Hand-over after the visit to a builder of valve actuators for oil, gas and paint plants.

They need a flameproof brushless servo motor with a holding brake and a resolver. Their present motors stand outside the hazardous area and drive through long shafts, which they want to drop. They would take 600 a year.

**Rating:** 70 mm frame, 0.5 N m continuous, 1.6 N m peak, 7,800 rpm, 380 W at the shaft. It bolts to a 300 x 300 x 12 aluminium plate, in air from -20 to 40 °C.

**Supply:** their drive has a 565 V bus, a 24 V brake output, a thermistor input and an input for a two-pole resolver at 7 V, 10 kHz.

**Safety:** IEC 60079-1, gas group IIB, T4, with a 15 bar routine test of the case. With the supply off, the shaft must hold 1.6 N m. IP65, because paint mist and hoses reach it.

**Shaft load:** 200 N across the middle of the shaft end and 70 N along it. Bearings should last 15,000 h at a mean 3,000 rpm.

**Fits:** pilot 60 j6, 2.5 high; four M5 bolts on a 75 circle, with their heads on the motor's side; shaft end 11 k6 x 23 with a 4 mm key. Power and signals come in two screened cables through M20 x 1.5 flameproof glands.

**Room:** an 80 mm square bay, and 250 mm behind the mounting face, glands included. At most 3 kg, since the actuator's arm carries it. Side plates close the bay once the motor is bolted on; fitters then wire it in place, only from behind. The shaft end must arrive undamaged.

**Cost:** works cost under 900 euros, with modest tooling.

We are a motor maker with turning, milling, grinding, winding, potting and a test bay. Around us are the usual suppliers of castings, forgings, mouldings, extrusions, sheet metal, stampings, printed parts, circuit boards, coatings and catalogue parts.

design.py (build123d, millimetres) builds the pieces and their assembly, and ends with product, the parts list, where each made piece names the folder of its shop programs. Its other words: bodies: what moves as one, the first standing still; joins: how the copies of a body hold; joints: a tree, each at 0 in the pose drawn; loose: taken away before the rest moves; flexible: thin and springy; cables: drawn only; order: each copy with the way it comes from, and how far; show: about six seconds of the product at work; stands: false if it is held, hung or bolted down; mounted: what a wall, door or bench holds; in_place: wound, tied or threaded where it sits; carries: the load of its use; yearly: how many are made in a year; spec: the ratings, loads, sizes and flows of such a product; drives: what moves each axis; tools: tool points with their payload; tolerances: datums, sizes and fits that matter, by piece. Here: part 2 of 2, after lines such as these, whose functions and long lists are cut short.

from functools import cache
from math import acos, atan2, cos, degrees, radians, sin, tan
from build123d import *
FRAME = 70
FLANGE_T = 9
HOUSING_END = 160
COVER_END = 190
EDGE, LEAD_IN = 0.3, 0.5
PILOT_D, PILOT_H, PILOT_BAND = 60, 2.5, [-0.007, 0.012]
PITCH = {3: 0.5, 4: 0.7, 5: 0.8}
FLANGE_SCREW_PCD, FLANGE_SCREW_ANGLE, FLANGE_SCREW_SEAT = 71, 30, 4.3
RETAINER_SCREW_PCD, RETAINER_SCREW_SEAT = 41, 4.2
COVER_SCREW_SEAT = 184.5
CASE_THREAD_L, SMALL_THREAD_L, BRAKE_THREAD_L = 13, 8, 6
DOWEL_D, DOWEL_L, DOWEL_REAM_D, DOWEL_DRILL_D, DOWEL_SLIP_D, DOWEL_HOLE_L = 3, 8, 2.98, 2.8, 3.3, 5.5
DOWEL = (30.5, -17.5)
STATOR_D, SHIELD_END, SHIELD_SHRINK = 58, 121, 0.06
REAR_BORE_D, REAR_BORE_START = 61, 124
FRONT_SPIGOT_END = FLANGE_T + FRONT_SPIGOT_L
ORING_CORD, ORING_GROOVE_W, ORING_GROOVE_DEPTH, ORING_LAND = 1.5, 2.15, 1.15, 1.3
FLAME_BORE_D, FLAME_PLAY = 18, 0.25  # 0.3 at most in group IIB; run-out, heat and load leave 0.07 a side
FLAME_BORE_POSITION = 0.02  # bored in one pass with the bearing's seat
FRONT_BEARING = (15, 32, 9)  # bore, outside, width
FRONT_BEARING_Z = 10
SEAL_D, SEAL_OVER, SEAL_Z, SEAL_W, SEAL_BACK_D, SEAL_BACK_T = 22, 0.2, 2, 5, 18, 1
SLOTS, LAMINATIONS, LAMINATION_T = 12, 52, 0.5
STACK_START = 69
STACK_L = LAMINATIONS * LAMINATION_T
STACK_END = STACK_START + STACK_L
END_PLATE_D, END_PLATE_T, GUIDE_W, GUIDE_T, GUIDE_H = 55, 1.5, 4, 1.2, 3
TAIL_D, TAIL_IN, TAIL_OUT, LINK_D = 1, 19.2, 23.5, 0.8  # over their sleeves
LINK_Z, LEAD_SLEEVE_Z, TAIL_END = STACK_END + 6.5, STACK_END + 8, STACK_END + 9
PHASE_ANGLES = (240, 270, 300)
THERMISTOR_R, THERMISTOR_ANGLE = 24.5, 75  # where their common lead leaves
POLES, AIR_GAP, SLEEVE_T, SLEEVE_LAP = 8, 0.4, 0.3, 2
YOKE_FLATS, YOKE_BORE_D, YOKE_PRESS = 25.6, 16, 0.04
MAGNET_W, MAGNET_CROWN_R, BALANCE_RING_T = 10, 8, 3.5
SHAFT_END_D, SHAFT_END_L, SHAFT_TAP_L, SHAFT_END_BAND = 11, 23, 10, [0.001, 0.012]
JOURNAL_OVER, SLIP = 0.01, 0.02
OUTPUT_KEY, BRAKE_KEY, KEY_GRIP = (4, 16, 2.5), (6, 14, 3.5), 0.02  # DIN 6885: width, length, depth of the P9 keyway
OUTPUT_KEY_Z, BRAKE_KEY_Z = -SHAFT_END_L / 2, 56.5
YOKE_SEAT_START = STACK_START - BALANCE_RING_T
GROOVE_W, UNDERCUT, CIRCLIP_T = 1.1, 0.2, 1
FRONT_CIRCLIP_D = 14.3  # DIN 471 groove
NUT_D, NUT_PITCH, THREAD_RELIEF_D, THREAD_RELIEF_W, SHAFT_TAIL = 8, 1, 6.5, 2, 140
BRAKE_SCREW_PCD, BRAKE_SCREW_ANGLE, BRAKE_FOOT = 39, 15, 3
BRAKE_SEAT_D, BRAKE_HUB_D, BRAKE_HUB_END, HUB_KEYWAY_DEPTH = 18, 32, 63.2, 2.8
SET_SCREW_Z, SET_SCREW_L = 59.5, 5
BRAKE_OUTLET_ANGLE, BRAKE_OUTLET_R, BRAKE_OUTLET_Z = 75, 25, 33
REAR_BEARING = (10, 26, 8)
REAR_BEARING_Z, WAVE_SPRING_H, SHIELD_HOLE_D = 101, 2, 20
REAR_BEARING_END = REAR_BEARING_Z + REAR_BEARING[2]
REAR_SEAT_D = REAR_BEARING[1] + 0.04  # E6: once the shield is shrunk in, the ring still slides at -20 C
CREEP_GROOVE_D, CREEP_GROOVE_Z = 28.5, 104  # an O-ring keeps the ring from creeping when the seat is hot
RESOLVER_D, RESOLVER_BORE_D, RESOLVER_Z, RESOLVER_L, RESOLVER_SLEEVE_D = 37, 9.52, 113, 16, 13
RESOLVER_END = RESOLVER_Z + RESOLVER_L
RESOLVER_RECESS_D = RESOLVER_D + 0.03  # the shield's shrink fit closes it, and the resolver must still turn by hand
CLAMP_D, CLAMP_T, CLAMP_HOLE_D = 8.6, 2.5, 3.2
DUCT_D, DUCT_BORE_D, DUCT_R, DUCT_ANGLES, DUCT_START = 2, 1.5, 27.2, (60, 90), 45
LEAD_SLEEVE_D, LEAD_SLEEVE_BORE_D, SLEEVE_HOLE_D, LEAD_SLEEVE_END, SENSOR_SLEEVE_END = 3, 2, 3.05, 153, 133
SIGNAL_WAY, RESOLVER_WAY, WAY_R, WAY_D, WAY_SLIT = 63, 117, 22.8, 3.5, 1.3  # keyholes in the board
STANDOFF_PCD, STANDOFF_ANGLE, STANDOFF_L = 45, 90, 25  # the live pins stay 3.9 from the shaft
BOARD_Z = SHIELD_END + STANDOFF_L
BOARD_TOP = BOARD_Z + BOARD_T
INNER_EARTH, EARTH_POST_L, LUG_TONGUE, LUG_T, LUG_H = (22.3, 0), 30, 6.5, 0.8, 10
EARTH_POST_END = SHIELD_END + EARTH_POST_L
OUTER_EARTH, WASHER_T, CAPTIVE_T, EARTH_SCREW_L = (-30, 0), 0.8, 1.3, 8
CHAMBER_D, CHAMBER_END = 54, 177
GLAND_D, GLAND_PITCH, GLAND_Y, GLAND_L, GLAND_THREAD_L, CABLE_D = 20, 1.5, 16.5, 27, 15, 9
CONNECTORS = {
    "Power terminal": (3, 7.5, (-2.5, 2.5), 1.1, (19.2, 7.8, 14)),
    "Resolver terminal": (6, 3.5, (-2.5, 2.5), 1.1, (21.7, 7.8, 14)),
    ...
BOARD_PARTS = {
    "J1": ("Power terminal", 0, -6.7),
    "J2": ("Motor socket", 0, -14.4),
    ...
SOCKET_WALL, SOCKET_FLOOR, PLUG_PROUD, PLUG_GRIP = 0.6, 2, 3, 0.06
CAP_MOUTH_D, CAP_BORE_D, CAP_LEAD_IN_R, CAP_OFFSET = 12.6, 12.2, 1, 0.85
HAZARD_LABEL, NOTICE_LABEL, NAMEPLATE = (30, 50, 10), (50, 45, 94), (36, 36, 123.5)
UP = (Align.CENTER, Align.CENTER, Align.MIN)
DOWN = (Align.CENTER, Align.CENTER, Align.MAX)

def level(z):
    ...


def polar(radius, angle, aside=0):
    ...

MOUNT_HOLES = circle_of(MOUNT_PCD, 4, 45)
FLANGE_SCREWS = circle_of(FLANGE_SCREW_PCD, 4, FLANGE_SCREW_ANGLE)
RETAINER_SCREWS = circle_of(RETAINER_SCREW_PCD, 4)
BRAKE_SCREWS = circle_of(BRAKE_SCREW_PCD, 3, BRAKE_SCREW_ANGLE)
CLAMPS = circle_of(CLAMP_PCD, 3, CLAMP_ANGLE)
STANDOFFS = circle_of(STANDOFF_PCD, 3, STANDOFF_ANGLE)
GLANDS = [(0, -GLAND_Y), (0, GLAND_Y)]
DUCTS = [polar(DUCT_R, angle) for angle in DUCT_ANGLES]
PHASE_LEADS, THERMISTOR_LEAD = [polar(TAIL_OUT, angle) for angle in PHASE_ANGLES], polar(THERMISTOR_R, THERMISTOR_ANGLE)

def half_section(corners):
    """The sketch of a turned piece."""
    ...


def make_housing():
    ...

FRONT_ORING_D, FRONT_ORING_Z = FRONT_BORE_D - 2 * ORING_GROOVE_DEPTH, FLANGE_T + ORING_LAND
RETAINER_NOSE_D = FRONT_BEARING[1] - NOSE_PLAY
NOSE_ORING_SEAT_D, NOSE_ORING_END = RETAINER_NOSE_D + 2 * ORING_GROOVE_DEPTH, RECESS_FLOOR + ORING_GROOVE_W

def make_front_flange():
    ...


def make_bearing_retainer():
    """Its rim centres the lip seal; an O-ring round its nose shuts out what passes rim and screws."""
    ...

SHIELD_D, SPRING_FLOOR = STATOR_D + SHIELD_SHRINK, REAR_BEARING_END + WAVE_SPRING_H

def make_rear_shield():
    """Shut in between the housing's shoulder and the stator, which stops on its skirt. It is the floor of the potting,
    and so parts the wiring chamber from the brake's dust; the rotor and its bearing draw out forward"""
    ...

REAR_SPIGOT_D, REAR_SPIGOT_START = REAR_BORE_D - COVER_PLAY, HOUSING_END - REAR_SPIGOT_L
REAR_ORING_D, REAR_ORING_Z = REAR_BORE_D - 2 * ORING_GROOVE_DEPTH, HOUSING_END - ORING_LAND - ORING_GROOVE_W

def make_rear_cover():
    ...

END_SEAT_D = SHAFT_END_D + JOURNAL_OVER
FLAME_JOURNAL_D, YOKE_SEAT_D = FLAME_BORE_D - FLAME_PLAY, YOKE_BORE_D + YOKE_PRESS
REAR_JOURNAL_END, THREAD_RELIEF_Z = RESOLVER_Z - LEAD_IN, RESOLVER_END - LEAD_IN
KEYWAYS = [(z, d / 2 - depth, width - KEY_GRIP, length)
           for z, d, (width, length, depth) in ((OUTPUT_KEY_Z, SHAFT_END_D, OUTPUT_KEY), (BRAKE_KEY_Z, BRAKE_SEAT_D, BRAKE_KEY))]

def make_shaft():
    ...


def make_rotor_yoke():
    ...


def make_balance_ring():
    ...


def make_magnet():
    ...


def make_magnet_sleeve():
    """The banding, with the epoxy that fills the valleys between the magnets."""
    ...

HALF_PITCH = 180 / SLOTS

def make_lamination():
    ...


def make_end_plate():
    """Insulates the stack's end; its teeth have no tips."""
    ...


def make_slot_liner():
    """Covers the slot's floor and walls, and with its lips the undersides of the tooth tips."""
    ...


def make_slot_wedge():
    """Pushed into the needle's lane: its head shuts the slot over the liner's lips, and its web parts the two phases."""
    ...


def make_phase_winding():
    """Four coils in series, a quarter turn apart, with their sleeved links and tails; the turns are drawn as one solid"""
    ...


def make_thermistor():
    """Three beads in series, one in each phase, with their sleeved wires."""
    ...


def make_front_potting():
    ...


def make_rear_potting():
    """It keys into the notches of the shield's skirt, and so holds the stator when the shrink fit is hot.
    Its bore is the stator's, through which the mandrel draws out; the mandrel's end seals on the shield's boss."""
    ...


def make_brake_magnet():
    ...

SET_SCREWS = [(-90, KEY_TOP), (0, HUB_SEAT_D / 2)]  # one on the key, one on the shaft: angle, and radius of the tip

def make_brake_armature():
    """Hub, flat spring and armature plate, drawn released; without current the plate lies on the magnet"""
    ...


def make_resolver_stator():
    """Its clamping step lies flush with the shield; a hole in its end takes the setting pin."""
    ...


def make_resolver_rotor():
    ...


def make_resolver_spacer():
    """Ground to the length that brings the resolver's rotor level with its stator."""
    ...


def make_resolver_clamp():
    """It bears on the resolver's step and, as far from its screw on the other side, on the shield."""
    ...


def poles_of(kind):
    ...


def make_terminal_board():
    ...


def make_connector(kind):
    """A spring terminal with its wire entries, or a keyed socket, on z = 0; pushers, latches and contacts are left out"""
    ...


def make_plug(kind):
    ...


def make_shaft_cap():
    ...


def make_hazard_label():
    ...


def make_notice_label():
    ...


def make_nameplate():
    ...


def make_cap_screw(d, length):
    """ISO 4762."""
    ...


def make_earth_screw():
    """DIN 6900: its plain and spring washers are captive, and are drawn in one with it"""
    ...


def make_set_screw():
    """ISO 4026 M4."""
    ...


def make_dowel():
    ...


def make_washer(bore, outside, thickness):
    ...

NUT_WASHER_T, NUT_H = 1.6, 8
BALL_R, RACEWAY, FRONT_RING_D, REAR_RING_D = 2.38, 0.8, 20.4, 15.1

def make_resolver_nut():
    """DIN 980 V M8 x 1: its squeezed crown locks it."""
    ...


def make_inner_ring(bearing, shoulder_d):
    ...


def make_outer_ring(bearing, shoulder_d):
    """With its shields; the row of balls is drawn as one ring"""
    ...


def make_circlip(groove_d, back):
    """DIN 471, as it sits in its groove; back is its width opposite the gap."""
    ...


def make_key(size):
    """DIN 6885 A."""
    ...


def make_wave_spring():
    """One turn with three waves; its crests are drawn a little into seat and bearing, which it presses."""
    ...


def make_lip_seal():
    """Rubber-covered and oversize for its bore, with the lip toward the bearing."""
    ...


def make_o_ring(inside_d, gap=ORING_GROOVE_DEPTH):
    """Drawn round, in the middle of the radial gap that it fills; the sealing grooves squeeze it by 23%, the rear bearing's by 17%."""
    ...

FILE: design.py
def make_standoff(size, flats, length):
    with BuildPart() as standoff:
        with BuildSketch():
            RegularPolygon(flats / 2, 6, major_radius=False)
        extrude(amount=length)
        Cylinder(size / 2, 6, align=DOWN)
        with Locations((0, 0, length)):
            Hole(size / 2, SMALL_THREAD_L)
    return standoff.part


def make_earth_lug():
    with BuildPart() as lug:
        with BuildSketch():
            Circle(4)
            Rectangle(3.4, LUG_TONGUE, align=(Align.CENTER, Align.MIN))
            Circle(2.15, mode=Mode.SUBTRACT)
        extrude(amount=LUG_T)
        with Locations((0, LUG_TONGUE)):
            Cylinder(1.8, LUG_H, align=UP)
        with Locations((0, LUG_TONGUE, LUG_H)):
            Hole(1.2, 3)
    return lug.part


def make_tube(bore, outside, start, end):
    """A length of sleeving or duct, which the resin holds."""
    with BuildPart() as tube:
        with BuildSketch(level(start)):
            Circle(outside / 2)
            Circle(bore / 2, mode=Mode.SUBTRACT)
        extrude(amount=end - start)
    return tube.part


def make_gland():
    """Flameproof gland for screened cable: its cone clamps the braid all round and bonds it to the case,
    its seal grips the sheath, and its collar holds an O-ring against the cover."""
    groove_d, collar_d, collar_t = GLAND_D + 2 * ORING_GROOVE_W, 26, 2
    with BuildPart() as gland:
        revolve(half_section([(14, -GLAND_THREAD_L, LEAD_IN), (GLAND_D, -GLAND_THREAD_L, 1), (GLAND_D, ORING_GROOVE_DEPTH), (groove_d, ORING_GROOVE_DEPTH),
                              (groove_d, 0), (collar_d, 0), (collar_d, collar_t), (GLAND_D, collar_t), (GLAND_D, GLAND_L - 5), (23, GLAND_L - 5),
                              (17, GLAND_L), (CABLE_D, GLAND_L), (CABLE_D, 4), (14, 2)]), Axis.Z)
        for z, height in ((collar_t, 4), (GLAND_L - 17, 12)):
            with BuildSketch(level(z)):
                RegularPolygon(12, 6, major_radius=False)
                Circle(GLAND_D / 2 - 1, mode=Mode.SUBTRACT)
            extrude(amount=height)
    return gland.part


# ======== Assembly: the motor lies along y, with its shaft toward -y

AXIS_HEIGHT = FRAME / 2
MOTOR = Location((0, 0, AXIS_HEIGHT), (-90, 0, 0))
KEY_ANGLE = 45  # the keys stand between top and right


def at(z=0, place=(0, 0), angle=0):
    return MOTOR * Pos(*place, z) * Rot(0, 0, angle)


def keyed(z=0, out=0):
    return at(z, angle=KEY_ANGLE) * Pos(0, -out)


def head_forward(z, place):
    return at(z, place) * Rot(180, 0, 0)


def set_screw_at(angle, tip):
    return at(SET_SCREW_Z, angle=KEY_ANGLE + angle) * Pos(tip + SET_SCREW_L) * Rot(0, 90, 0)


def on_face(angle, size):
    return at(size[2] + size[1] / 2, angle=angle) * Pos(0, -FRAME / 2) * Rot(90, 0, 0)


def on_board(reference):
    return at(BOARD_TOP, BOARD_PARTS[reference][1:])


if __name__ == "__main__":
    lamination, magnet, balance_ring = make_lamination(), make_magnet(), make_balance_ring()
    wedge, clamp, standoff, gland = make_slot_wedge(), make_resolver_clamp(), make_standoff(3, 5.5, STANDOFF_L), make_gland()
    m3x6, m3x8, m3x10 = (make_cap_screw(3, length) for length in (6, 8, 10))
    m4x16, m5x35, earth_screw, set_screw = make_cap_screw(4, 16), make_cap_screw(5, 35), make_earth_screw(), make_set_screw()
    dowel, gland_ring = make_dowel(), make_o_ring(GLAND_D, ORING_CORD)
    lead_sleeve, sensor_sleeve = (make_tube(LEAD_SLEEVE_BORE_D, LEAD_SLEEVE_D, LEAD_SLEEVE_Z, end) for end in (LEAD_SLEEVE_END, SENSOR_SLEEVE_END))
    duct = make_tube(DUCT_BORE_D, DUCT_D, DUCT_START, REAR_BORE_START + 1)
    assembly = Compound(children=[
        at() * make_housing(),  # Housing-1
        at() * make_front_flange(),  # Front flange-1
        at() * make_bearing_retainer(),  # Bearing retainer-1
        at() * make_rear_shield(),  # Rear shield-1
        at() * make_rear_cover(),  # Rear cover-1
        *[at(STACK_START + k * LAMINATION_T) * lamination for k in range(LAMINATIONS)],  # Lamination
        at(STACK_START, angle=sum(DUCT_ANGLES)) * Rot(180, 0, 0) * make_end_plate(),  # End plate-1
        at(STACK_END) * make_end_plate(),  # End plate-2
        *[at(STACK_START - END_PLATE_T, angle=(2 * k + 1) * HALF_PITCH) * make_slot_liner() for k in range(SLOTS)],  # Slot liner
        *[at(STACK_START - END_PLATE_T, angle=(2 * k + 1) * HALF_PITCH) * wedge for k in range(SLOTS)],  # Slot wedge
        *[at(angle=angle) * make_phase_winding() for angle in PHASE_ANGLES],  # Phase winding
        at() * make_thermistor(),  # Thermistor-1
        at() * make_front_potting(),  # Front potting-1
        at() * make_rear_potting(),  # Rear potting-1
        *[at(0, place) * lead_sleeve for place in PHASE_LEADS],  # Lead sleeve
        at(0, THERMISTOR_LEAD) * sensor_sleeve,  # Sensor sleeve-1
        *[at(0, place) * duct for place in DUCTS],  # Lead duct
        *[at(z - DOWEL_L / 2, DOWEL) * dowel for z in (FLANGE_T, HOUSING_END)],  # Dowel
        keyed() * make_shaft(),  # Shaft-1
        at(STACK_START) * make_rotor_yoke(),  # Rotor yoke-1
        *[at(z) * balance_ring for z in (YOKE_SEAT_START, STACK_END)],  # Balance ring
        *[at(STACK_START, angle=360 * k / POLES) * magnet for k in range(POLES)],  # Magnet
        at(STACK_START) * make_magnet_sleeve(),  # Magnet sleeve-1
        keyed(*KEYWAYS[0][:2]) * make_key(OUTPUT_KEY),  # Output key-1
        keyed(*KEYWAYS[1][:2]) * make_key(BRAKE_KEY),  # Brake key-1
        at(FRONT_BEARING_Z) * make_inner_ring(FRONT_BEARING, FRONT_RING_D),  # Front bearing inner ring-1
        at(FRONT_BEARING_Z) * make_outer_ring(FRONT_BEARING, FRONT_RING_D),  # Front bearing outer ring-1
        at(REAR_BEARING_Z) * make_inner_ring(REAR_BEARING, REAR_RING_D),  # Rear bearing inner ring-1
        at(REAR_BEARING_Z) * make_outer_ring(REAR_BEARING, REAR_RING_D),  # Rear bearing outer ring-1
        at(FRONT_BEARING_Z - CIRCLIP_T) * make_circlip(FRONT_CIRCLIP_D, 2.2),  # Front circlip-1
        at(REAR_BEARING_END) * make_wave_spring(),  # Wave spring-1
        at(SEAL_Z) * make_lip_seal(),  # Lip seal-1
        at(FRONT_ORING_Z + ORING_GROOVE_W / 2) * make_o_ring(FRONT_ORING_D),  # Front O-ring-1
        at(REAR_ORING_Z + ORING_GROOVE_W / 2) * make_o_ring(REAR_ORING_D),  # Rear O-ring-1
        at(NOSE_ORING_END - ORING_GROOVE_W / 2) * make_o_ring(RETAINER_NOSE_D),  # Retainer O-ring-1
        at(CREEP_GROOVE_Z + ORING_GROOVE_W / 2) * make_o_ring(REAR_BEARING[1], (CREEP_GROOVE_D - REAR_BEARING[1]) / 2),  # Bearing O-ring-1
        at() * make_brake_magnet(),  # Brake magnet-1
        keyed() * make_brake_armature(),  # Brake armature-1
        *[set_screw_at(angle, tip) * set_screw for angle, tip in SET_SCREWS],  # Set screw
        at(REAR_BEARING_END) * make_resolver_spacer(),  # Resolver spacer-1
        at() * make_resolver_rotor(),  # Resolver rotor-1
        at() * make_resolver_stator(),  # Resolver stator-1
        at(RESOLVER_END) * make_washer(8.4, 16, NUT_WASHER_T),  # Resolver washer-1
        at(RESOLVER_END + NUT_WASHER_T) * make_resolver_nut(),  # Resolver nut-1
        *[at(SHIELD_END, place) * clamp for place in CLAMPS],  # Resolver clamp
        *[at(SHIELD_END, place) * standoff for place in STANDOFFS],  # Standoff
        at(BOARD_Z) * make_terminal_board(),  # Terminal board-1
        on_board("J1") * make_connector("Power terminal"),  # Power terminal-1
        on_board("J2") * make_connector("Motor socket"),  # Motor socket-1
        on_board("J3") * make_connector("Resolver terminal"),  # Resolver terminal-1
        on_board("J4") * make_connector("Resolver socket"),  # Resolver socket-1
        on_board("J5") * make_connector("Auxiliary terminal"),  # Auxiliary terminal-1
        on_board("J6") * make_connector("Auxiliary socket"),  # Auxiliary socket-1
        on_board("J2") * make_plug("Motor socket"),  # Motor plug-1
        on_board("J4") * make_plug("Resolver socket"),  # Resolver plug-1
        on_board("J6") * make_plug("Auxiliary socket"),  # Auxiliary plug-1
        at(SHIELD_END, INNER_EARTH, 30) * make_standoff(4, 6, EARTH_POST_L),  # Earth post-1
        at(EARTH_POST_END, INNER_EARTH, 180) * make_earth_lug(),  # Earth lug-1
        at(COVER_END, OUTER_EARTH) * make_washer(4.3, 9, WASHER_T),  # Earth washer-1
        at(COVER_END + WASHER_T, OUTER_EARTH) * earth_screw,  # Earth screw-1
        at(EARTH_POST_END + LUG_T, INNER_EARTH) * earth_screw,  # Earth screw-2
        *[at(COVER_END, place) * gland for place in GLANDS],  # Cable gland
        *[at(COVER_END + ORING_GROOVE_DEPTH / 2, place) * gland_ring for place in GLANDS],  # Gland O-ring
        *[head_forward(FLANGE_SCREW_SEAT, place) * m4x16 for place in FLANGE_SCREWS],  # Flange screw
        *[head_forward(RETAINER_SCREW_SEAT, place) * m3x10 for place in RETAINER_SCREWS],  # Retainer screw
        *[at(FRONT_SPIGOT_END + BRAKE_FOOT, place) * m3x8 for place in BRAKE_SCREWS],  # Brake screw
        *[at(SHIELD_END + CLAMP_T, place) * m3x8 for place in CLAMPS],  # Clamp screw
        *[at(BOARD_TOP, place) * m3x6 for place in STANDOFFS],  # Board screw
        *[at(COVER_SCREW_SEAT, place) * m5x35 for place in MOUNT_HOLES],  # Cover screw
        keyed(0, CAP_OFFSET) * make_shaft_cap(),  # Shaft cap-1
        on_face(0, HAZARD_LABEL) * make_hazard_label(),  # Hazard label-1
        on_face(0, NOTICE_LABEL) * make_notice_label(),  # Notice label-1
        on_face(90, NAMEPLATE) * make_nameplate(),  # Nameplate-1
    ])


# ======== Wiring

FRONT, REAR, TOP, SIDE = [0, -1, 0], [0, 1, 0], [0, 0, 1], [1, 0, 0]


def spot(place, z, heading=(0, 0, 1)):
    """A point of a lead, from the pieces' coordinates."""
    return ["frame", [place[0], z, AXIS_HEIGHT - place[1]], [heading[0], heading[2], -heading[1]]]


def entry(reference, pole):
    """Where a wire enters a terminal or plug: its place and z."""
    kind, x, y = BOARD_PARTS[reference]
    return (x + poles_of(kind)[pole], y), BOARD_TOP + CONNECTORS[kind][4][2] + (PLUG_PROUD if kind.endswith("socket") else -3)


def arch(start, end, z):
    """A lead that leaves start rearward and comes forward again into end."""
    span = Vector(end) - Vector(start)
    middle = Vector(start) + span / 2
    across, rise = span.normalized(), min(max(span.length / 2, 3), 4 + span.length / 4)
    return [spot(start, z), spot((middle.X, middle.Y), z + rise, (across.X, across.Y, 0)), spot(end, z, (0, 0, -1))]


def lead(d, colour, points):
    return {"d": d, "finish": f"{colour} plastic", "through": points}


def plugged(start, reference, pole):
    """Through the board, and over into a plug."""
    place, z = entry(reference, pole)
    return [spot(start, BOARD_Z - 2), *arch(start, place, z)]


def in_keyhole(angle, k, count):
    return tuple(Vector(polar(WAY_R, angle)) + Vector(polar(0.9, angle + 360 * k / count)))[:2]


def phase_lead(k):
    return [spot(PHASE_LEADS[k], TAIL_END), *plugged(PHASE_LEADS[k], "J2", k)]


def star_link():
    """Joins the three windings' last tails, under the resin."""
    return [spot(polar(TAIL_IN, angle - 90), LINK_Z, (*polar(1, angle), 0)) for angle in PHASE_ANGLES]


def thermistor_lead(k):
    place = polar(THERMISTOR_R, THERMISTOR_ANGLE, 0.45 - 0.9 * k)
    return [spot(place, TAIL_END), spot(place, SENSOR_SLEEVE_END), *plugged(in_keyhole(SIGNAL_WAY, 2 + k, 4), "J6", 2 + k)]


def brake_lead(k):
    """In its duct past armature, stator and shield; it is drawn tight from the rear as the flange goes home."""
    outlet = polar(BRAKE_OUTLET_R, BRAKE_OUTLET_ANGLE, 4 * k - 2)
    past_sleeve = [spot(polar(DUCT_R - 0.6, SIGNAL_WAY + 6), SENSOR_SLEEVE_END + 3)] * k
    return [spot(outlet, BRAKE_OUTLET_Z), spot(DUCTS[k], DUCT_START), spot(DUCTS[k], REAR_BORE_START + 1), *past_sleeve,
            *plugged(in_keyhole(SIGNAL_WAY, k, 4), "J6", k)]


def resolver_lead(k):
    return [spot(polar(15, RESOLVER_WAY, 0.9 * (k - 2.5)), RESOLVER_END), *plugged(in_keyhole(RESOLVER_WAY, k, 6), "J4", 5 - k)]


SHEATH_END, LOOP_Z = CHAMBER_END + 1, 168.5


def core(start, place, z, centre, radius):
    """A core of a field cable. From its sheath it runs round a loop on the far side from its terminal, so that the cover can be lifted."""
    side = 1 if place[0] <= 0 else -1
    centre, turn = Vector(side * centre[0], centre[1]), -side * start[1] / abs(start[1])

    def tangent(point, way):
        line = Vector(point) - centre
        return degrees(atan2(line.Y, line.X) + way * acos(radius / line.length))
    first = tangent(start, turn)
    arc = turn * (tangent(place, -turn) - first) % 360
    angles = [first + turn * arc * k / 3 for k in range(4)]
    loop = [spot(tuple(centre + Vector(polar(radius, a)))[:2], LOOP_Z, (*polar(turn, a + 90), 0)) for a in angles]
    return [spot(start, SHEATH_END, (0, 0, -1)), *loop, spot(place, z, (0, 0, -1))]


def power_core(k, place, z):
    x, y = polar(1.6, 45 + 90 * k)
    return core((x, y - GLAND_Y), place, z, (13, -7), 7 + 2.3 * (k % 2))


def signal_core(k, place, z):
    x, y = polar(2.4, 36 * k)
    return core((x, y + GLAND_Y), place, z, (14, 10.5), 3.5 + 0.9 * (k % 5))


def copies(name, count):
    return [f"{name}-{k + 1}" for k in range(count)]


def put(names, way, travel):
    return {"put": [names] if isinstance(names, str) else names, "from": way, "travel": travel}


def outward(angle):
    return [cos(radians(angle)), 0, -sin(radians(angle))]


def made(folder, material, finish):
    return {"folder": folder, "material": material, "finish": finish}


def bought(name, material, finish, grams, **more):
    return {"bought": name, "material": material, "finish": finish, "grams": grams, **more}


def thread(male, d, pitch, z0, z1):
    return {"male": male, "d": d, "pitch": pitch, "from": [0, 0, z0], "to": [0, 0, z1]}


BLACK = "#43474a paint"
RESOLVER = "frameless two-pole resolver size 15, 7 V 10 kHz, ratio 0.5"
SIGNAL_POLES = [("J3", k) for k in range(6)] + [("J5", k) for k in range(4)]
SIGNAL_COLOURS = ["red", "black", "yellow", "blue", "brown", "white", "red", "blue", "white", "white"]
LAMINATION_COPIES = copies("Lamination", LAMINATIONS)
CONNECTOR_COPIES = [f"{kind}-1" for kind in CONNECTORS]
PLUGGED = ("Motor", "Resolver", "Auxiliary")
SLEEVE_COPIES = [*copies("Lead sleeve", 3), "Sensor sleeve-1"]

product = {
    "name": "Flameproof brushless servo motor, 70 mm frame",
    "yearly": 600,
    "pieces": {
        "Housing": made("housing", "aluminium 6063-T6", BLACK),
        "Front flange": made("front_flange", "aluminium 6061-T6", "aluminium"),
        "Bearing retainer": made("bearing_retainer", "aluminium 6061-T6", "aluminium"),
        "Rear shield": made("rear_shield", "aluminium 6061-T6", "aluminium"),
        "Rear cover": made("rear_cover", "aluminium 6061-T6", BLACK),
        "Shaft": {**made("shaft", "stainless steel 420", "stainless steel"),
                  "threads": [thread(True, NUT_D, NUT_PITCH, THREAD_RELIEF_Z + THREAD_RELIEF_W, SHAFT_TAIL)]},
        "Rotor yoke": made("rotor_yoke", "free-cutting steel 11SMnPb30", "blackened steel"),
        "Balance ring": made("balance_ring", "brass C360", "brass"),
        "Lamination": made("lamination", "electrical steel M400-50A", "steel"),
        "End plate": made("end_plate", "PPS-GF40", "#4a3b2c plastic"),
        "Slot liner": made("slot_liner", "PET", "#e8dfc0 plastic"),
        "Slot wedge": made("slot_wedge", "PPS-GF40", "#4a3b2c plastic"),
        "Resolver spacer": made("resolver_spacer", "stainless steel 303", "stainless steel"),
        "Resolver clamp": made("resolver_clamp", "stainless steel 303", "stainless steel"),
        "Terminal board": made("terminal_board", "FR4", "green plastic"),
        "Shaft cap": {**made("shaft_cap", "LDPE", "#d2bc3a plastic"), "flexible": True},
        "Hazard label": made("hazard_label", "PET", "#b4b6c0 plastic"),
        "Notice label": made("notice_label", "PET", "#dcd65c plastic"),
        "Nameplate": made("nameplate", "PET", "#dfe2ea plastic"),
        "Phase winding": bought("enamelled copper wire 0.335 mm grade 2, class H, motor winding of 4 x 80 turns", "copper", "copper", 19),
        "Front potting": bought("heat-conducting epoxy potting resin class F, 12 g", "epoxy resin", "#7a3b22 plastic", 12),
        "Rear potting": bought("heat-conducting epoxy potting resin class F, 18 g", "epoxy resin", "#7a3b22 plastic", 18),
        "Thermistor": bought("triple PTC thermistor 120 C, DIN 44082, double-sleeved for 4 kV", "ceramic", "blue plastic", 0.4),
        "Lead sleeve": bought("acrylic-coated glass-fibre sleeving 2 x 0.5, class F, 4 kV, 50 long", "glass fibre", "#c9b27c plastic", 0.3),
        "Sensor sleeve": bought("acrylic-coated glass-fibre sleeving 2 x 0.5, class F, 4 kV, 30 long", "glass fibre", "#c9b27c plastic", 0.2),
        "Lead duct": bought("glass-epoxy tube 2 x 1.5, 80 long", "glass fibre", "#9aa86a plastic", 0.2),
        "Dowel": {"bought": "ISO2338 3x8"},
        "Magnet": bought("NdFeB magnet segment N38UH 10 x 26 x 3, crowned R8", "neodymium", "nickel", 4.8),
        "Magnet sleeve": bought("glass-fibre banding tape with epoxy, 0.3 mm", "glass fibre", "#2b2b28 plastic", 3.5),
        # Shielded and greased for life; clearance C3, since the m5 journals and the warm rotor widen the inner rings.
        "Front bearing inner ring": {"bought": "BEARING 6002-2Z/C3", "material": "steel", "finish": "steel"},
        "Front bearing outer ring": {"bought": "BEARING 6002-2Z/C3", "material": "steel", "finish": "steel"},
        "Rear bearing inner ring": {"bought": "BEARING 6000-2Z/C3", "material": "steel", "finish": "steel"},
        "Rear bearing outer ring": {"bought": "BEARING 6000-2Z/C3", "material": "steel", "finish": "steel"},
        "Output key": bought("parallel key DIN 6885 A 4 x 4 x 16", "steel C45", "steel", 1.9),
        "Brake key": bought("parallel key DIN 6885 A 6 x 6 x 14", "steel C45", "steel", 3.6),
        "Front circlip": bought("circlip DIN 471 15 x 1", "spring steel", "blackened steel", 0.7, flexible=True),
        "Wave spring": bought("wave spring washer for a 26 bore, free height 3.2, 55 N at 2", "spring steel", "blackened steel", 0.4, flexible=True),
        "Lip seal": bought("rotary shaft lip seal FKM 15 x 22 x 5", "rubber FKM", "black rubber", 2.5),
        "Front O-ring": {"bought": "ORING 56x1.5", "material": "rubber FKM"},
        "Rear O-ring": {"bought": "ORING 58x1.5", "material": "rubber FKM"},
        "Retainer O-ring": {"bought": "ORING 31.5x1.5", "material": "rubber FKM"},
        "Bearing O-ring": {"bought": "ORING 26x1.5", "material": "rubber FKM"},
        "Gland O-ring": {"bought": "ORING 20x1.5", "material": "rubber FKM"},
        "Brake magnet": bought("permanent-magnet holding brake 2 N m, magnet body 24 V 11 W", "steel", "zinc steel", 150),
        "Brake armature": bought("permanent-magnet holding brake 2 N m, armature with hub", "steel", "blackened steel", 78,
                                 threads=[{"male": False, "d": 4, "pitch": PITCH[4], "from": [*polar(BRAKE_HUB_D / 2, angle), SET_SCREW_Z],
                                           "to": [*polar(tip, angle), SET_SCREW_Z]} for angle, tip in SET_SCREWS]),
        "Resolver stator": bought(RESOLVER, "steel", "steel", 55),
        "Resolver rotor": bought(RESOLVER, "steel", "copper", 22),
        "Resolver washer": {"bought": "ISO7089 M8"},
        "Resolver nut": bought("all-metal lock nut DIN 980 V M8 x 1", "steel", "zinc steel", 5.3, threads=[thread(False, NUT_D, NUT_PITCH, 0, NUT_H)]),
        "Standoff": bought("hexagon spacer M3 x 25, male and female", "brass", "brass", 5,
                           threads=[thread(True, 3, PITCH[3], 0, -6), thread(False, 3, PITCH[3], STANDOFF_L, STANDOFF_L - SMALL_THREAD_L)]),
        "Earth post": bought("hexagon spacer M4 x 30, male and female", "brass", "nickel", 7,
                             threads=[thread(True, 4, PITCH[4], 0, -6), thread(False, 4, PITCH[4], EARTH_POST_L, EARTH_POST_L - SMALL_THREAD_L)]),
        "Power terminal": bought("spring terminal block Weidmueller LSF-SMT 7.50, 3 poles, 800 V 17 A, 120 C", "LCP V0", "black plastic", 3.5),
        "Resolver terminal": bought("spring terminal block Weidmueller LSF-SMT 3.50, 6 poles, 160 V 17 A, 120 C", "LCP V0", "black plastic", 4.5),
        "Auxiliary terminal": bought("spring terminal block Weidmueller LSF-SMT 3.50, 4 poles, 160 V 17 A, 120 C", "LCP V0", "black plastic", 3),
        "Motor socket": bought("latching connector socket, 3 poles at 7.5 mm, 800 V 10 A, 125 C", "PPS V0", "black plastic", 1.5),
        "Resolver socket": bought("latching connector socket Harwin Datamate L-Tek, 6 poles, 3 A, 125 C", "PPS V0", "black plastic", 0.6),
        "Auxiliary socket": bought("latching connector socket Harwin Datamate L-Tek, 4 poles, 3 A, 125 C", "PPS V0", "black plastic", 0.4),
        "Motor plug": bought("latching connector plug with three crimp contacts, 800 V 10 A, 125 C", "PPS V0", "black plastic", 1.5),
        "Resolver plug": bought("connector plug Harwin Datamate L-Tek, 6 poles, 3 A, 125 C", "PPS V0", "black plastic", 0.6),
        "Auxiliary plug": bought("connector plug Harwin Datamate L-Tek, 4 poles, 3 A, 125 C", "PPS V0", "black plastic", 0.4),
        "Earth lug": bought("angled ring terminal M4 for the earth wire, 1.5 mm2", "copper", "tin", 0.8),
        "Earth washer": {"bought": "ISO7089 M4", "finish": "stainless steel"},
        "Earth screw": bought("socket screw M4 x 8 with captive washers, DIN 6900", "stainless steel", "stainless steel", 2,
                              threads=[thread(True, 4, PITCH[4], 0, CAPTIVE_T - EARTH_SCREW_L)]),
        "Cable gland": bought("flameproof cable gland Ex d M20 x 1.5 with a cone for the cable's screen, IP66", "brass", "nickel", 70,
                              threads=[thread(True, GLAND_D, GLAND_PITCH, 0, -GLAND_THREAD_L)]),
        # The screws below and the spacers are set with medium threadlocker, which is not listed as a join
        "Flange screw": {"bought": "ISO4762 M4x16", "finish": "stainless steel"},
        "Retainer screw": {"bought": "ISO4762 M3x10", "finish": "stainless steel"},
        "Brake screw": {"bought": "ISO4762 M3x8"},
        "Set screw": {"bought": "ISO4026 M4x5"},
        "Clamp screw": {"bought": "ISO4762 M3x8"},
        "Board screw": {"bought": "ISO4762 M3x6"},
        "Cover screw": {"bought": "ISO4762 M5x35", "finish": "stainless steel"},
    },
    "bodies": {
        "frame": ["Housing-1"],
        "rotor": ["Shaft-1", "Rotor yoke-1", *copies("Balance ring", 2), *copies("Magnet", POLES), "Magnet sleeve-1", "Output key-1", "Brake key-1",
                  "Front bearing inner ring-1", "Rear bearing inner ring-1", "Front circlip-1", "Brake armature-1",
                  *copies("Set screw", 2), "Resolver spacer-1", "Resolver rotor-1", "Resolver washer-1", "Resolver nut-1"],
        "cap": ["Shaft cap-1"],
    },
    "joins": [
        *[[a, b, "weld"] for a, b in zip(LAMINATION_COPIES, LAMINATION_COPIES[1:])],  # stacked on a keyed mandrel; three laser seams along the grooves
        *[[name, "Housing-1", "press"] for name in (*LAMINATION_COPIES, "Rear shield-1")],  # shrunk into the heated housing
        # The resin is poured in place, and bonds plates, liners, wedges, coils, sleeves, ducts and case alike
        ["End plate-1", LAMINATION_COPIES[0], "glue"], ["End plate-2", LAMINATION_COPIES[-1], "glue"],
        *[[name, "End plate-1", "glue"] for name in copies("Phase winding", 3)],
        *[[f"Slot liner-{k + 1}", f"Phase winding-{(k + 1) % 3 + 1}", "glue"] for k in range(SLOTS)],
        *[[f"Slot wedge-{k + 1}", f"Slot liner-{k + 1}", "glue"] for k in range(SLOTS)],
        ["Front potting-1", "Housing-1", "glue"], ["Rear potting-1", "Rear shield-1", "glue"],
        *[[name, "Rear potting-1", "glue"] for name in ("Thermistor-1", *SLEEVE_COPIES, *copies("Lead duct", 2))],
        *[[name, "Shaft-1", "press"] for name in ("Rotor yoke-1", "Balance ring-1", "Balance ring-2", "Output key-1", "Brake key-1",
                                                  "Front bearing inner ring-1", "Rear bearing inner ring-1")],
        *[[name, "Rotor yoke-1", "glue"] for name in copies("Magnet", POLES)],
        *[["Magnet sleeve-1", name, "glue"] for name in copies("Magnet", POLES) + copies("Balance ring", 2)],
        *[[name, "Housing-1", "press"] for name in copies("Dowel", 2)],
        ["Front circlip-1", "Shaft-1", "snap"],  # spread with pliers, and sprung into its groove
        ["Lip seal-1", "Bearing retainer-1", "press"],
        *[[name, "Terminal board-1", "solder"] for name in CONNECTOR_COPIES],
        *[[f"{kind} plug-1", f"{kind} socket-1", "press"] for kind in PLUGGED],  # pushed in by hand until their latches catch
        *[[name, "Housing-1", "glue"] for name in ("Hazard label-1", "Notice label-1", "Nameplate-1")],
    ],
    "joints": [
        {"name": "shaft", "type": "hinge", "on": "frame", "moves": "rotor", "at": [0, 0, AXIS_HEIGHT], "axis": FRONT},
        # The cap is a push fit, pulled off by hand before use
        {"name": "cap", "type": "slide", "on": "rotor", "moves": "cap", "at": [0, 0, AXIS_HEIGHT], "axis": FRONT, "range": [0, 45], "loose": True},
    ],
    # Warm, 0.43 N m per ampere and 6 ohm a phase: 1.2 A at stall, 4.2 A at peak; 205 V between lines at 7,800 rpm.
    # Losses are 37 W at stall and 77 W at rated output, with the brake's 11 W. The rating holds on a 300 x 300 x 12 aluminium plate
    # in 40 C air: case 66 C, winding 81 C. On a bare bracket it holds to about 5,500 rpm. At the 120 C trip the chamber is at 105 C.
    "drives": [{"joint": "shaft", "by": ["Phase winding-1", "Magnet-1"], "rated": 0.5, "peak": 1.6, "speed": 46800, "brake": True}],
    "tools": [{"on": "Shaft-1", "at": [0, OUTPUT_KEY_Z, AXIS_HEIGHT], "payload_kg": 20}],  # it carries no payload, but 200 N across the shaft end
    # The servo drive stands in a cabinet of its own. It is the source of every rail and holds their fuses. It limits the current,
    # and its stop circuit, which the thermistor also trips, cuts phases and brake.
    #   Phases U, V, W: from a 565 V bus, 1.2 A, 4.2 A peak: power cable, upper gland, J1, J2, three leads to the windings, in star.
    #   Earth: power cable, upper gland, ring terminal on a post of its own at the housing's mouth; a second screw outside, on a bare spot of the cover.
    #   Screens: each cable's braid ends on its gland's cone; the screens of the resolver's pairs are earthed at the drive only.
    #   Brake: 24 V 0.46 A from the drive's brake output: signal cable, lower gland, J5.1 and J5.2, two-way suppressor D1, J6.1 and J6.2, two leads.
    #   Thermistors: 2.5 V 1 mA from the drive's PTC input: signal cable, J5.3 and J5.4, J6.3 and J6.4, two leads, three beads in series.
    #   Resolver: 7 V 10 kHz 50 mA out, sine and cosine back to the drive's resolver input: signal cable, J3, J4, six leads.
    # The motor's own leads are PTFE; their contacts are crimped on and snapped into the plugs once they are threaded.
    # The field cables are the installer's, and are drawn only as far as the glands' mouths; with the glands tight, their loops let the cover come 35 off
    "cables": [
        *[lead(1.4, colour, phase_lead(k)) for k, colour in enumerate(("blue", "white", "red"))],
        lead(LINK_D, "brown", star_link()),
        *[lead(0.8, "white", thermistor_lead(k)) for k in range(2)],
        *[lead(1, colour, brake_lead(k)) for k, colour in enumerate(("red", "blue"))],
        *[lead(0.8, colour, resolver_lead(k)) for k, colour in enumerate(SIGNAL_COLOURS[5::-1])],
        *[lead(CABLE_D, colour, [spot(place, SHEATH_END), spot(place, COVER_END + GLAND_L)]) for place, colour in zip(GLANDS, ("orange", "green"))],
        *[lead(2.2, colour, power_core(k, *entry("J1", k))) for k, colour in enumerate(("black", "brown", "grey"))],
        lead(2.2, "green", power_core(3, (INNER_EARTH[0], INNER_EARTH[1] - LUG_TONGUE), EARTH_POST_END + LUG_H - 3)),
        *[lead(1.1, colour, signal_core(k, *entry(*pole))) for k, (pole, colour) in enumerate(zip(SIGNAL_POLES, SIGNAL_COLOURS))],
    ],
    "order": [
        {"put": ["Housing-1"]},
        {"group": "shield", "steps": [{"put": ["Rear shield-1"]}, put("Bearing O-ring-1", FRONT, 15)]},
        {"group": "stator", "steps": [
            {"put": LAMINATION_COPIES[:1]},
            *[put(name, REAR, 10) for name in LAMINATION_COPIES[1:]],
            put("End plate-1", FRONT, 10), put("End plate-2", REAR, 10),
            put(copies("Slot liner", SLOTS), REAR, 35),
            *[{"put": [name], "in_place": "wound"} for name in copies("Phase winding", 3)],
            {"put": ["Thermistor-1"], "in_place": "tied"},
            put(copies("Slot wedge", SLOTS), FRONT, 35),
            put("@shield", REAR, 20),
            put(SLEEVE_COPIES, REAR, 25),
            *[put(f"Lead duct-{k + 1}", outward(angle), 10) for k, angle in enumerate(DUCT_ANGLES)]]},
        put("@stator", FRONT, 150),
        {"put": ["Rear potting-1"], "in_place": "poured"},
        {"put": ["Front potting-1"], "in_place": "poured"},
        put("Wave spring-1", FRONT, 110),
        put("Dowel-1", FRONT, 15),
        {"group": "flange", "steps": [{"put": ["Front flange-1"]}, put("Front O-ring-1", REAR, 30),
                                      put("Brake magnet-1", REAR, 15), put(copies("Brake screw", 3), REAR, 35)]},
        {"group": "retainer", "steps": [{"put": ["Bearing retainer-1"]}, put("Lip seal-1", FRONT, 15)]},
        {"group": "rotor", "steps": [
            {"put": ["Shaft-1"]},
            put("Balance ring-1", REAR, 80), put("Rotor yoke-1", REAR, 80), put("Balance ring-2", REAR, 80),
            *[put(f"Magnet-{k + 1}", outward(360 * k / POLES), 15) for k in range(POLES)],
            {"put": ["Magnet sleeve-1"], "in_place": "wound"},
            put(["Rear bearing inner ring-1", "Rear bearing outer ring-1"], REAR, 45),
            put("Brake key-1", outward(KEY_ANGLE - 90), 20),
            put("Brake armature-1", FRONT, 95),
            put("@flange", FRONT, 80),
            put(["Front bearing inner ring-1", "Front bearing outer ring-1"], FRONT, 50),
            put("Front circlip-1", FRONT, 40),
            put("Retainer O-ring-1", FRONT, 40),
            put("@retainer", FRONT, 40),
            put(copies("Retainer screw", 4), FRONT, 45),
            # The brake stands in the open, released by 24 V. With the shaft pressed forward, as the wave spring will hold it,
            # the hub is slid up to a 0.2 feeler, and locked.
            *[put(f"Set screw-{k + 1}", outward(KEY_ANGLE + angle), 25) for k, (angle, _) in enumerate(SET_SCREWS)]]},

        put("@rotor", FRONT, 140),
        put(copies("Flange screw", 4), FRONT, 50),
        put("Resolver spacer-1", REAR, 60),
        # With direct current in two phases, the resolver's rotor is turned near to zero before its nut is tightened.
        put(["Resolver rotor-1", "Resolver stator-1"], REAR, 60),
        put("Resolver washer-1", REAR, 45), put("Resolver nut-1", REAR, 45),
        put(copies("Resolver clamp", 3), REAR, 50), put(copies("Clamp screw", 3), REAR, 55),
        put([*copies("Standoff", 3), "Earth post-1"], REAR, 55),
        {"group": "board", "steps": [{"put": ["Terminal board-1"]}, put(CONNECTOR_COPIES, REAR, 15)]},
        put("@board", REAR, 35),
        put(copies("Board screw", 3), REAR, 35),
        # Plugged in, the resolver's stator is trimmed to zero and its clamps are tightened, both through the board.
        put([f"{kind} plug-1" for kind in PLUGGED], REAR, 30),
        put("Earth lug-1", REAR, 20), put("Earth screw-2", REAR, 25),
        put("Dowel-2", REAR, 15),
        {"group": "cover", "steps": [{"put": ["Rear cover-1"]}, put("Rear O-ring-1", FRONT, 25)]},
        put("@cover", REAR, 30),
        put(copies("Cover screw", 4), REAR, 50),
        put("Earth washer-1", REAR, 15), put("Earth screw-1", REAR, 20),
        *[{"group": f"gland {k}", "steps": [{"put": [f"Cable gland-{k}"]}, put(f"Gland O-ring-{k}", FRONT, 20)]} for k in (1, 2)],
        put("@gland 1", REAR, 30), put("@gland 2", REAR, 30),
        put("Output key-1", outward(KEY_ANGLE - 90), 50),
        put("Shaft cap-1", FRONT, 30),
        put(["Hazard label-1", "Notice label-1"], TOP, 15), put("Nameplate-1", SIDE, 15),
    ],
    "show": [
        {"move": {"cap": 45}, "seconds": 0.8},
        {"move": {"shaft": 90}, "seconds": 0.5},
        {"move": {"shaft": 180}, "seconds": 0.5},
        {"move": {"shaft": -180}, "seconds": 1.2},
        {"move": {"shaft": 1080}, "seconds": 2.4, "steady": True},
        {"move": {"cap": 0}, "seconds": 0.8},
    ],
    "tolerances": {
        # The shield's rim is 58 r6 in the housing's H7; its two seats are sized to be right once that fit has closed them.
        "Rear shield": {"features": [{"at": [SHIELD_D / 2, 0, RESOLVER_Z], "size": "h6"},
                                     *[{"at": [REAR_SEAT_D / 2, 0, z], "size": "H6"} for z in (REAR_BEARING_Z, REAR_BEARING_END)],
                                     {"at": [RESOLVER_RECESS_D / 2, 0, (RESOLVER_Z + SHIELD_END) / 2], "size": "H6"}]},
        # The press fit alone carries the yoke's torque; the balance rings share its seat.
        "Rotor yoke": {"features": [{"at": [YOKE_BORE_D / 2, 0, STACK_L / 2], "size": "H7"}]},
        "Balance ring": {"features": [{"at": [YOKE_BORE_D / 2, 0, BALANCE_RING_T / 2], "size": "H7"}]},
        # Flame paths, pilot and shaft end.
        "Front flange": {"features": [{"at": [FLAME_BORE_D / 2, 0, FRONT_SPIGOT_END], "size": "H7", "position": FLAME_BORE_POSITION},
                                      {"at": [PILOT_D / 2, 0, -PILOT_H / 2], "size": PILOT_BAND}]},
        "Shaft": {"features": [{"at": [FLAME_JOURNAL_D / 2, 0, FRONT_SPIGOT_END], "size": "h6"},
                               {"at": [END_SEAT_D / 2, 0, OUTPUT_KEY_Z], "size": [round(limit - JOURNAL_OVER, 3) for limit in SHAFT_END_BAND]}]},
        "Rear cover": {"features": [{"at": [REAR_SPIGOT_D / 2, 0, (REAR_SPIGOT_START + REAR_ORING_Z) / 2], "size": "h7"}]},
    },
    "stands": False,
    "mounted": ["Front flange-1"],
    "carries": [{"on": ["Shaft-1"], "newtons": 200}],
    "spec": {
        "grams": 2600,
        "size": [FRAME, None, FRAME],
        "mates": [["Front flange-1", "PCD 75"]],
        "volts": 565, "watts": 380, "ip": 65,  # the drive's bus, and the output at the shaft
        # The front bearing lasts 20,000 hours under both shaft loads at 3,000 rpm, or under the radial one at 7,800.
        "loads": [{"on": "Shaft-1", "newtons": 200, "way": [0, 0, -1], "at": [0, OUTPUT_KEY_Z, AXIS_HEIGHT]},
                  {"on": "Shaft-1", "newtons": 70, "way": REAR, "at": [0, -SHAFT_END_L, AXIS_HEIGHT]},
                  {"joint": "shaft", "newton_metres": 1.6},
                  {"in": "Housing-1", "bar": 15}],  # the routine test of a flameproof case
    },
}
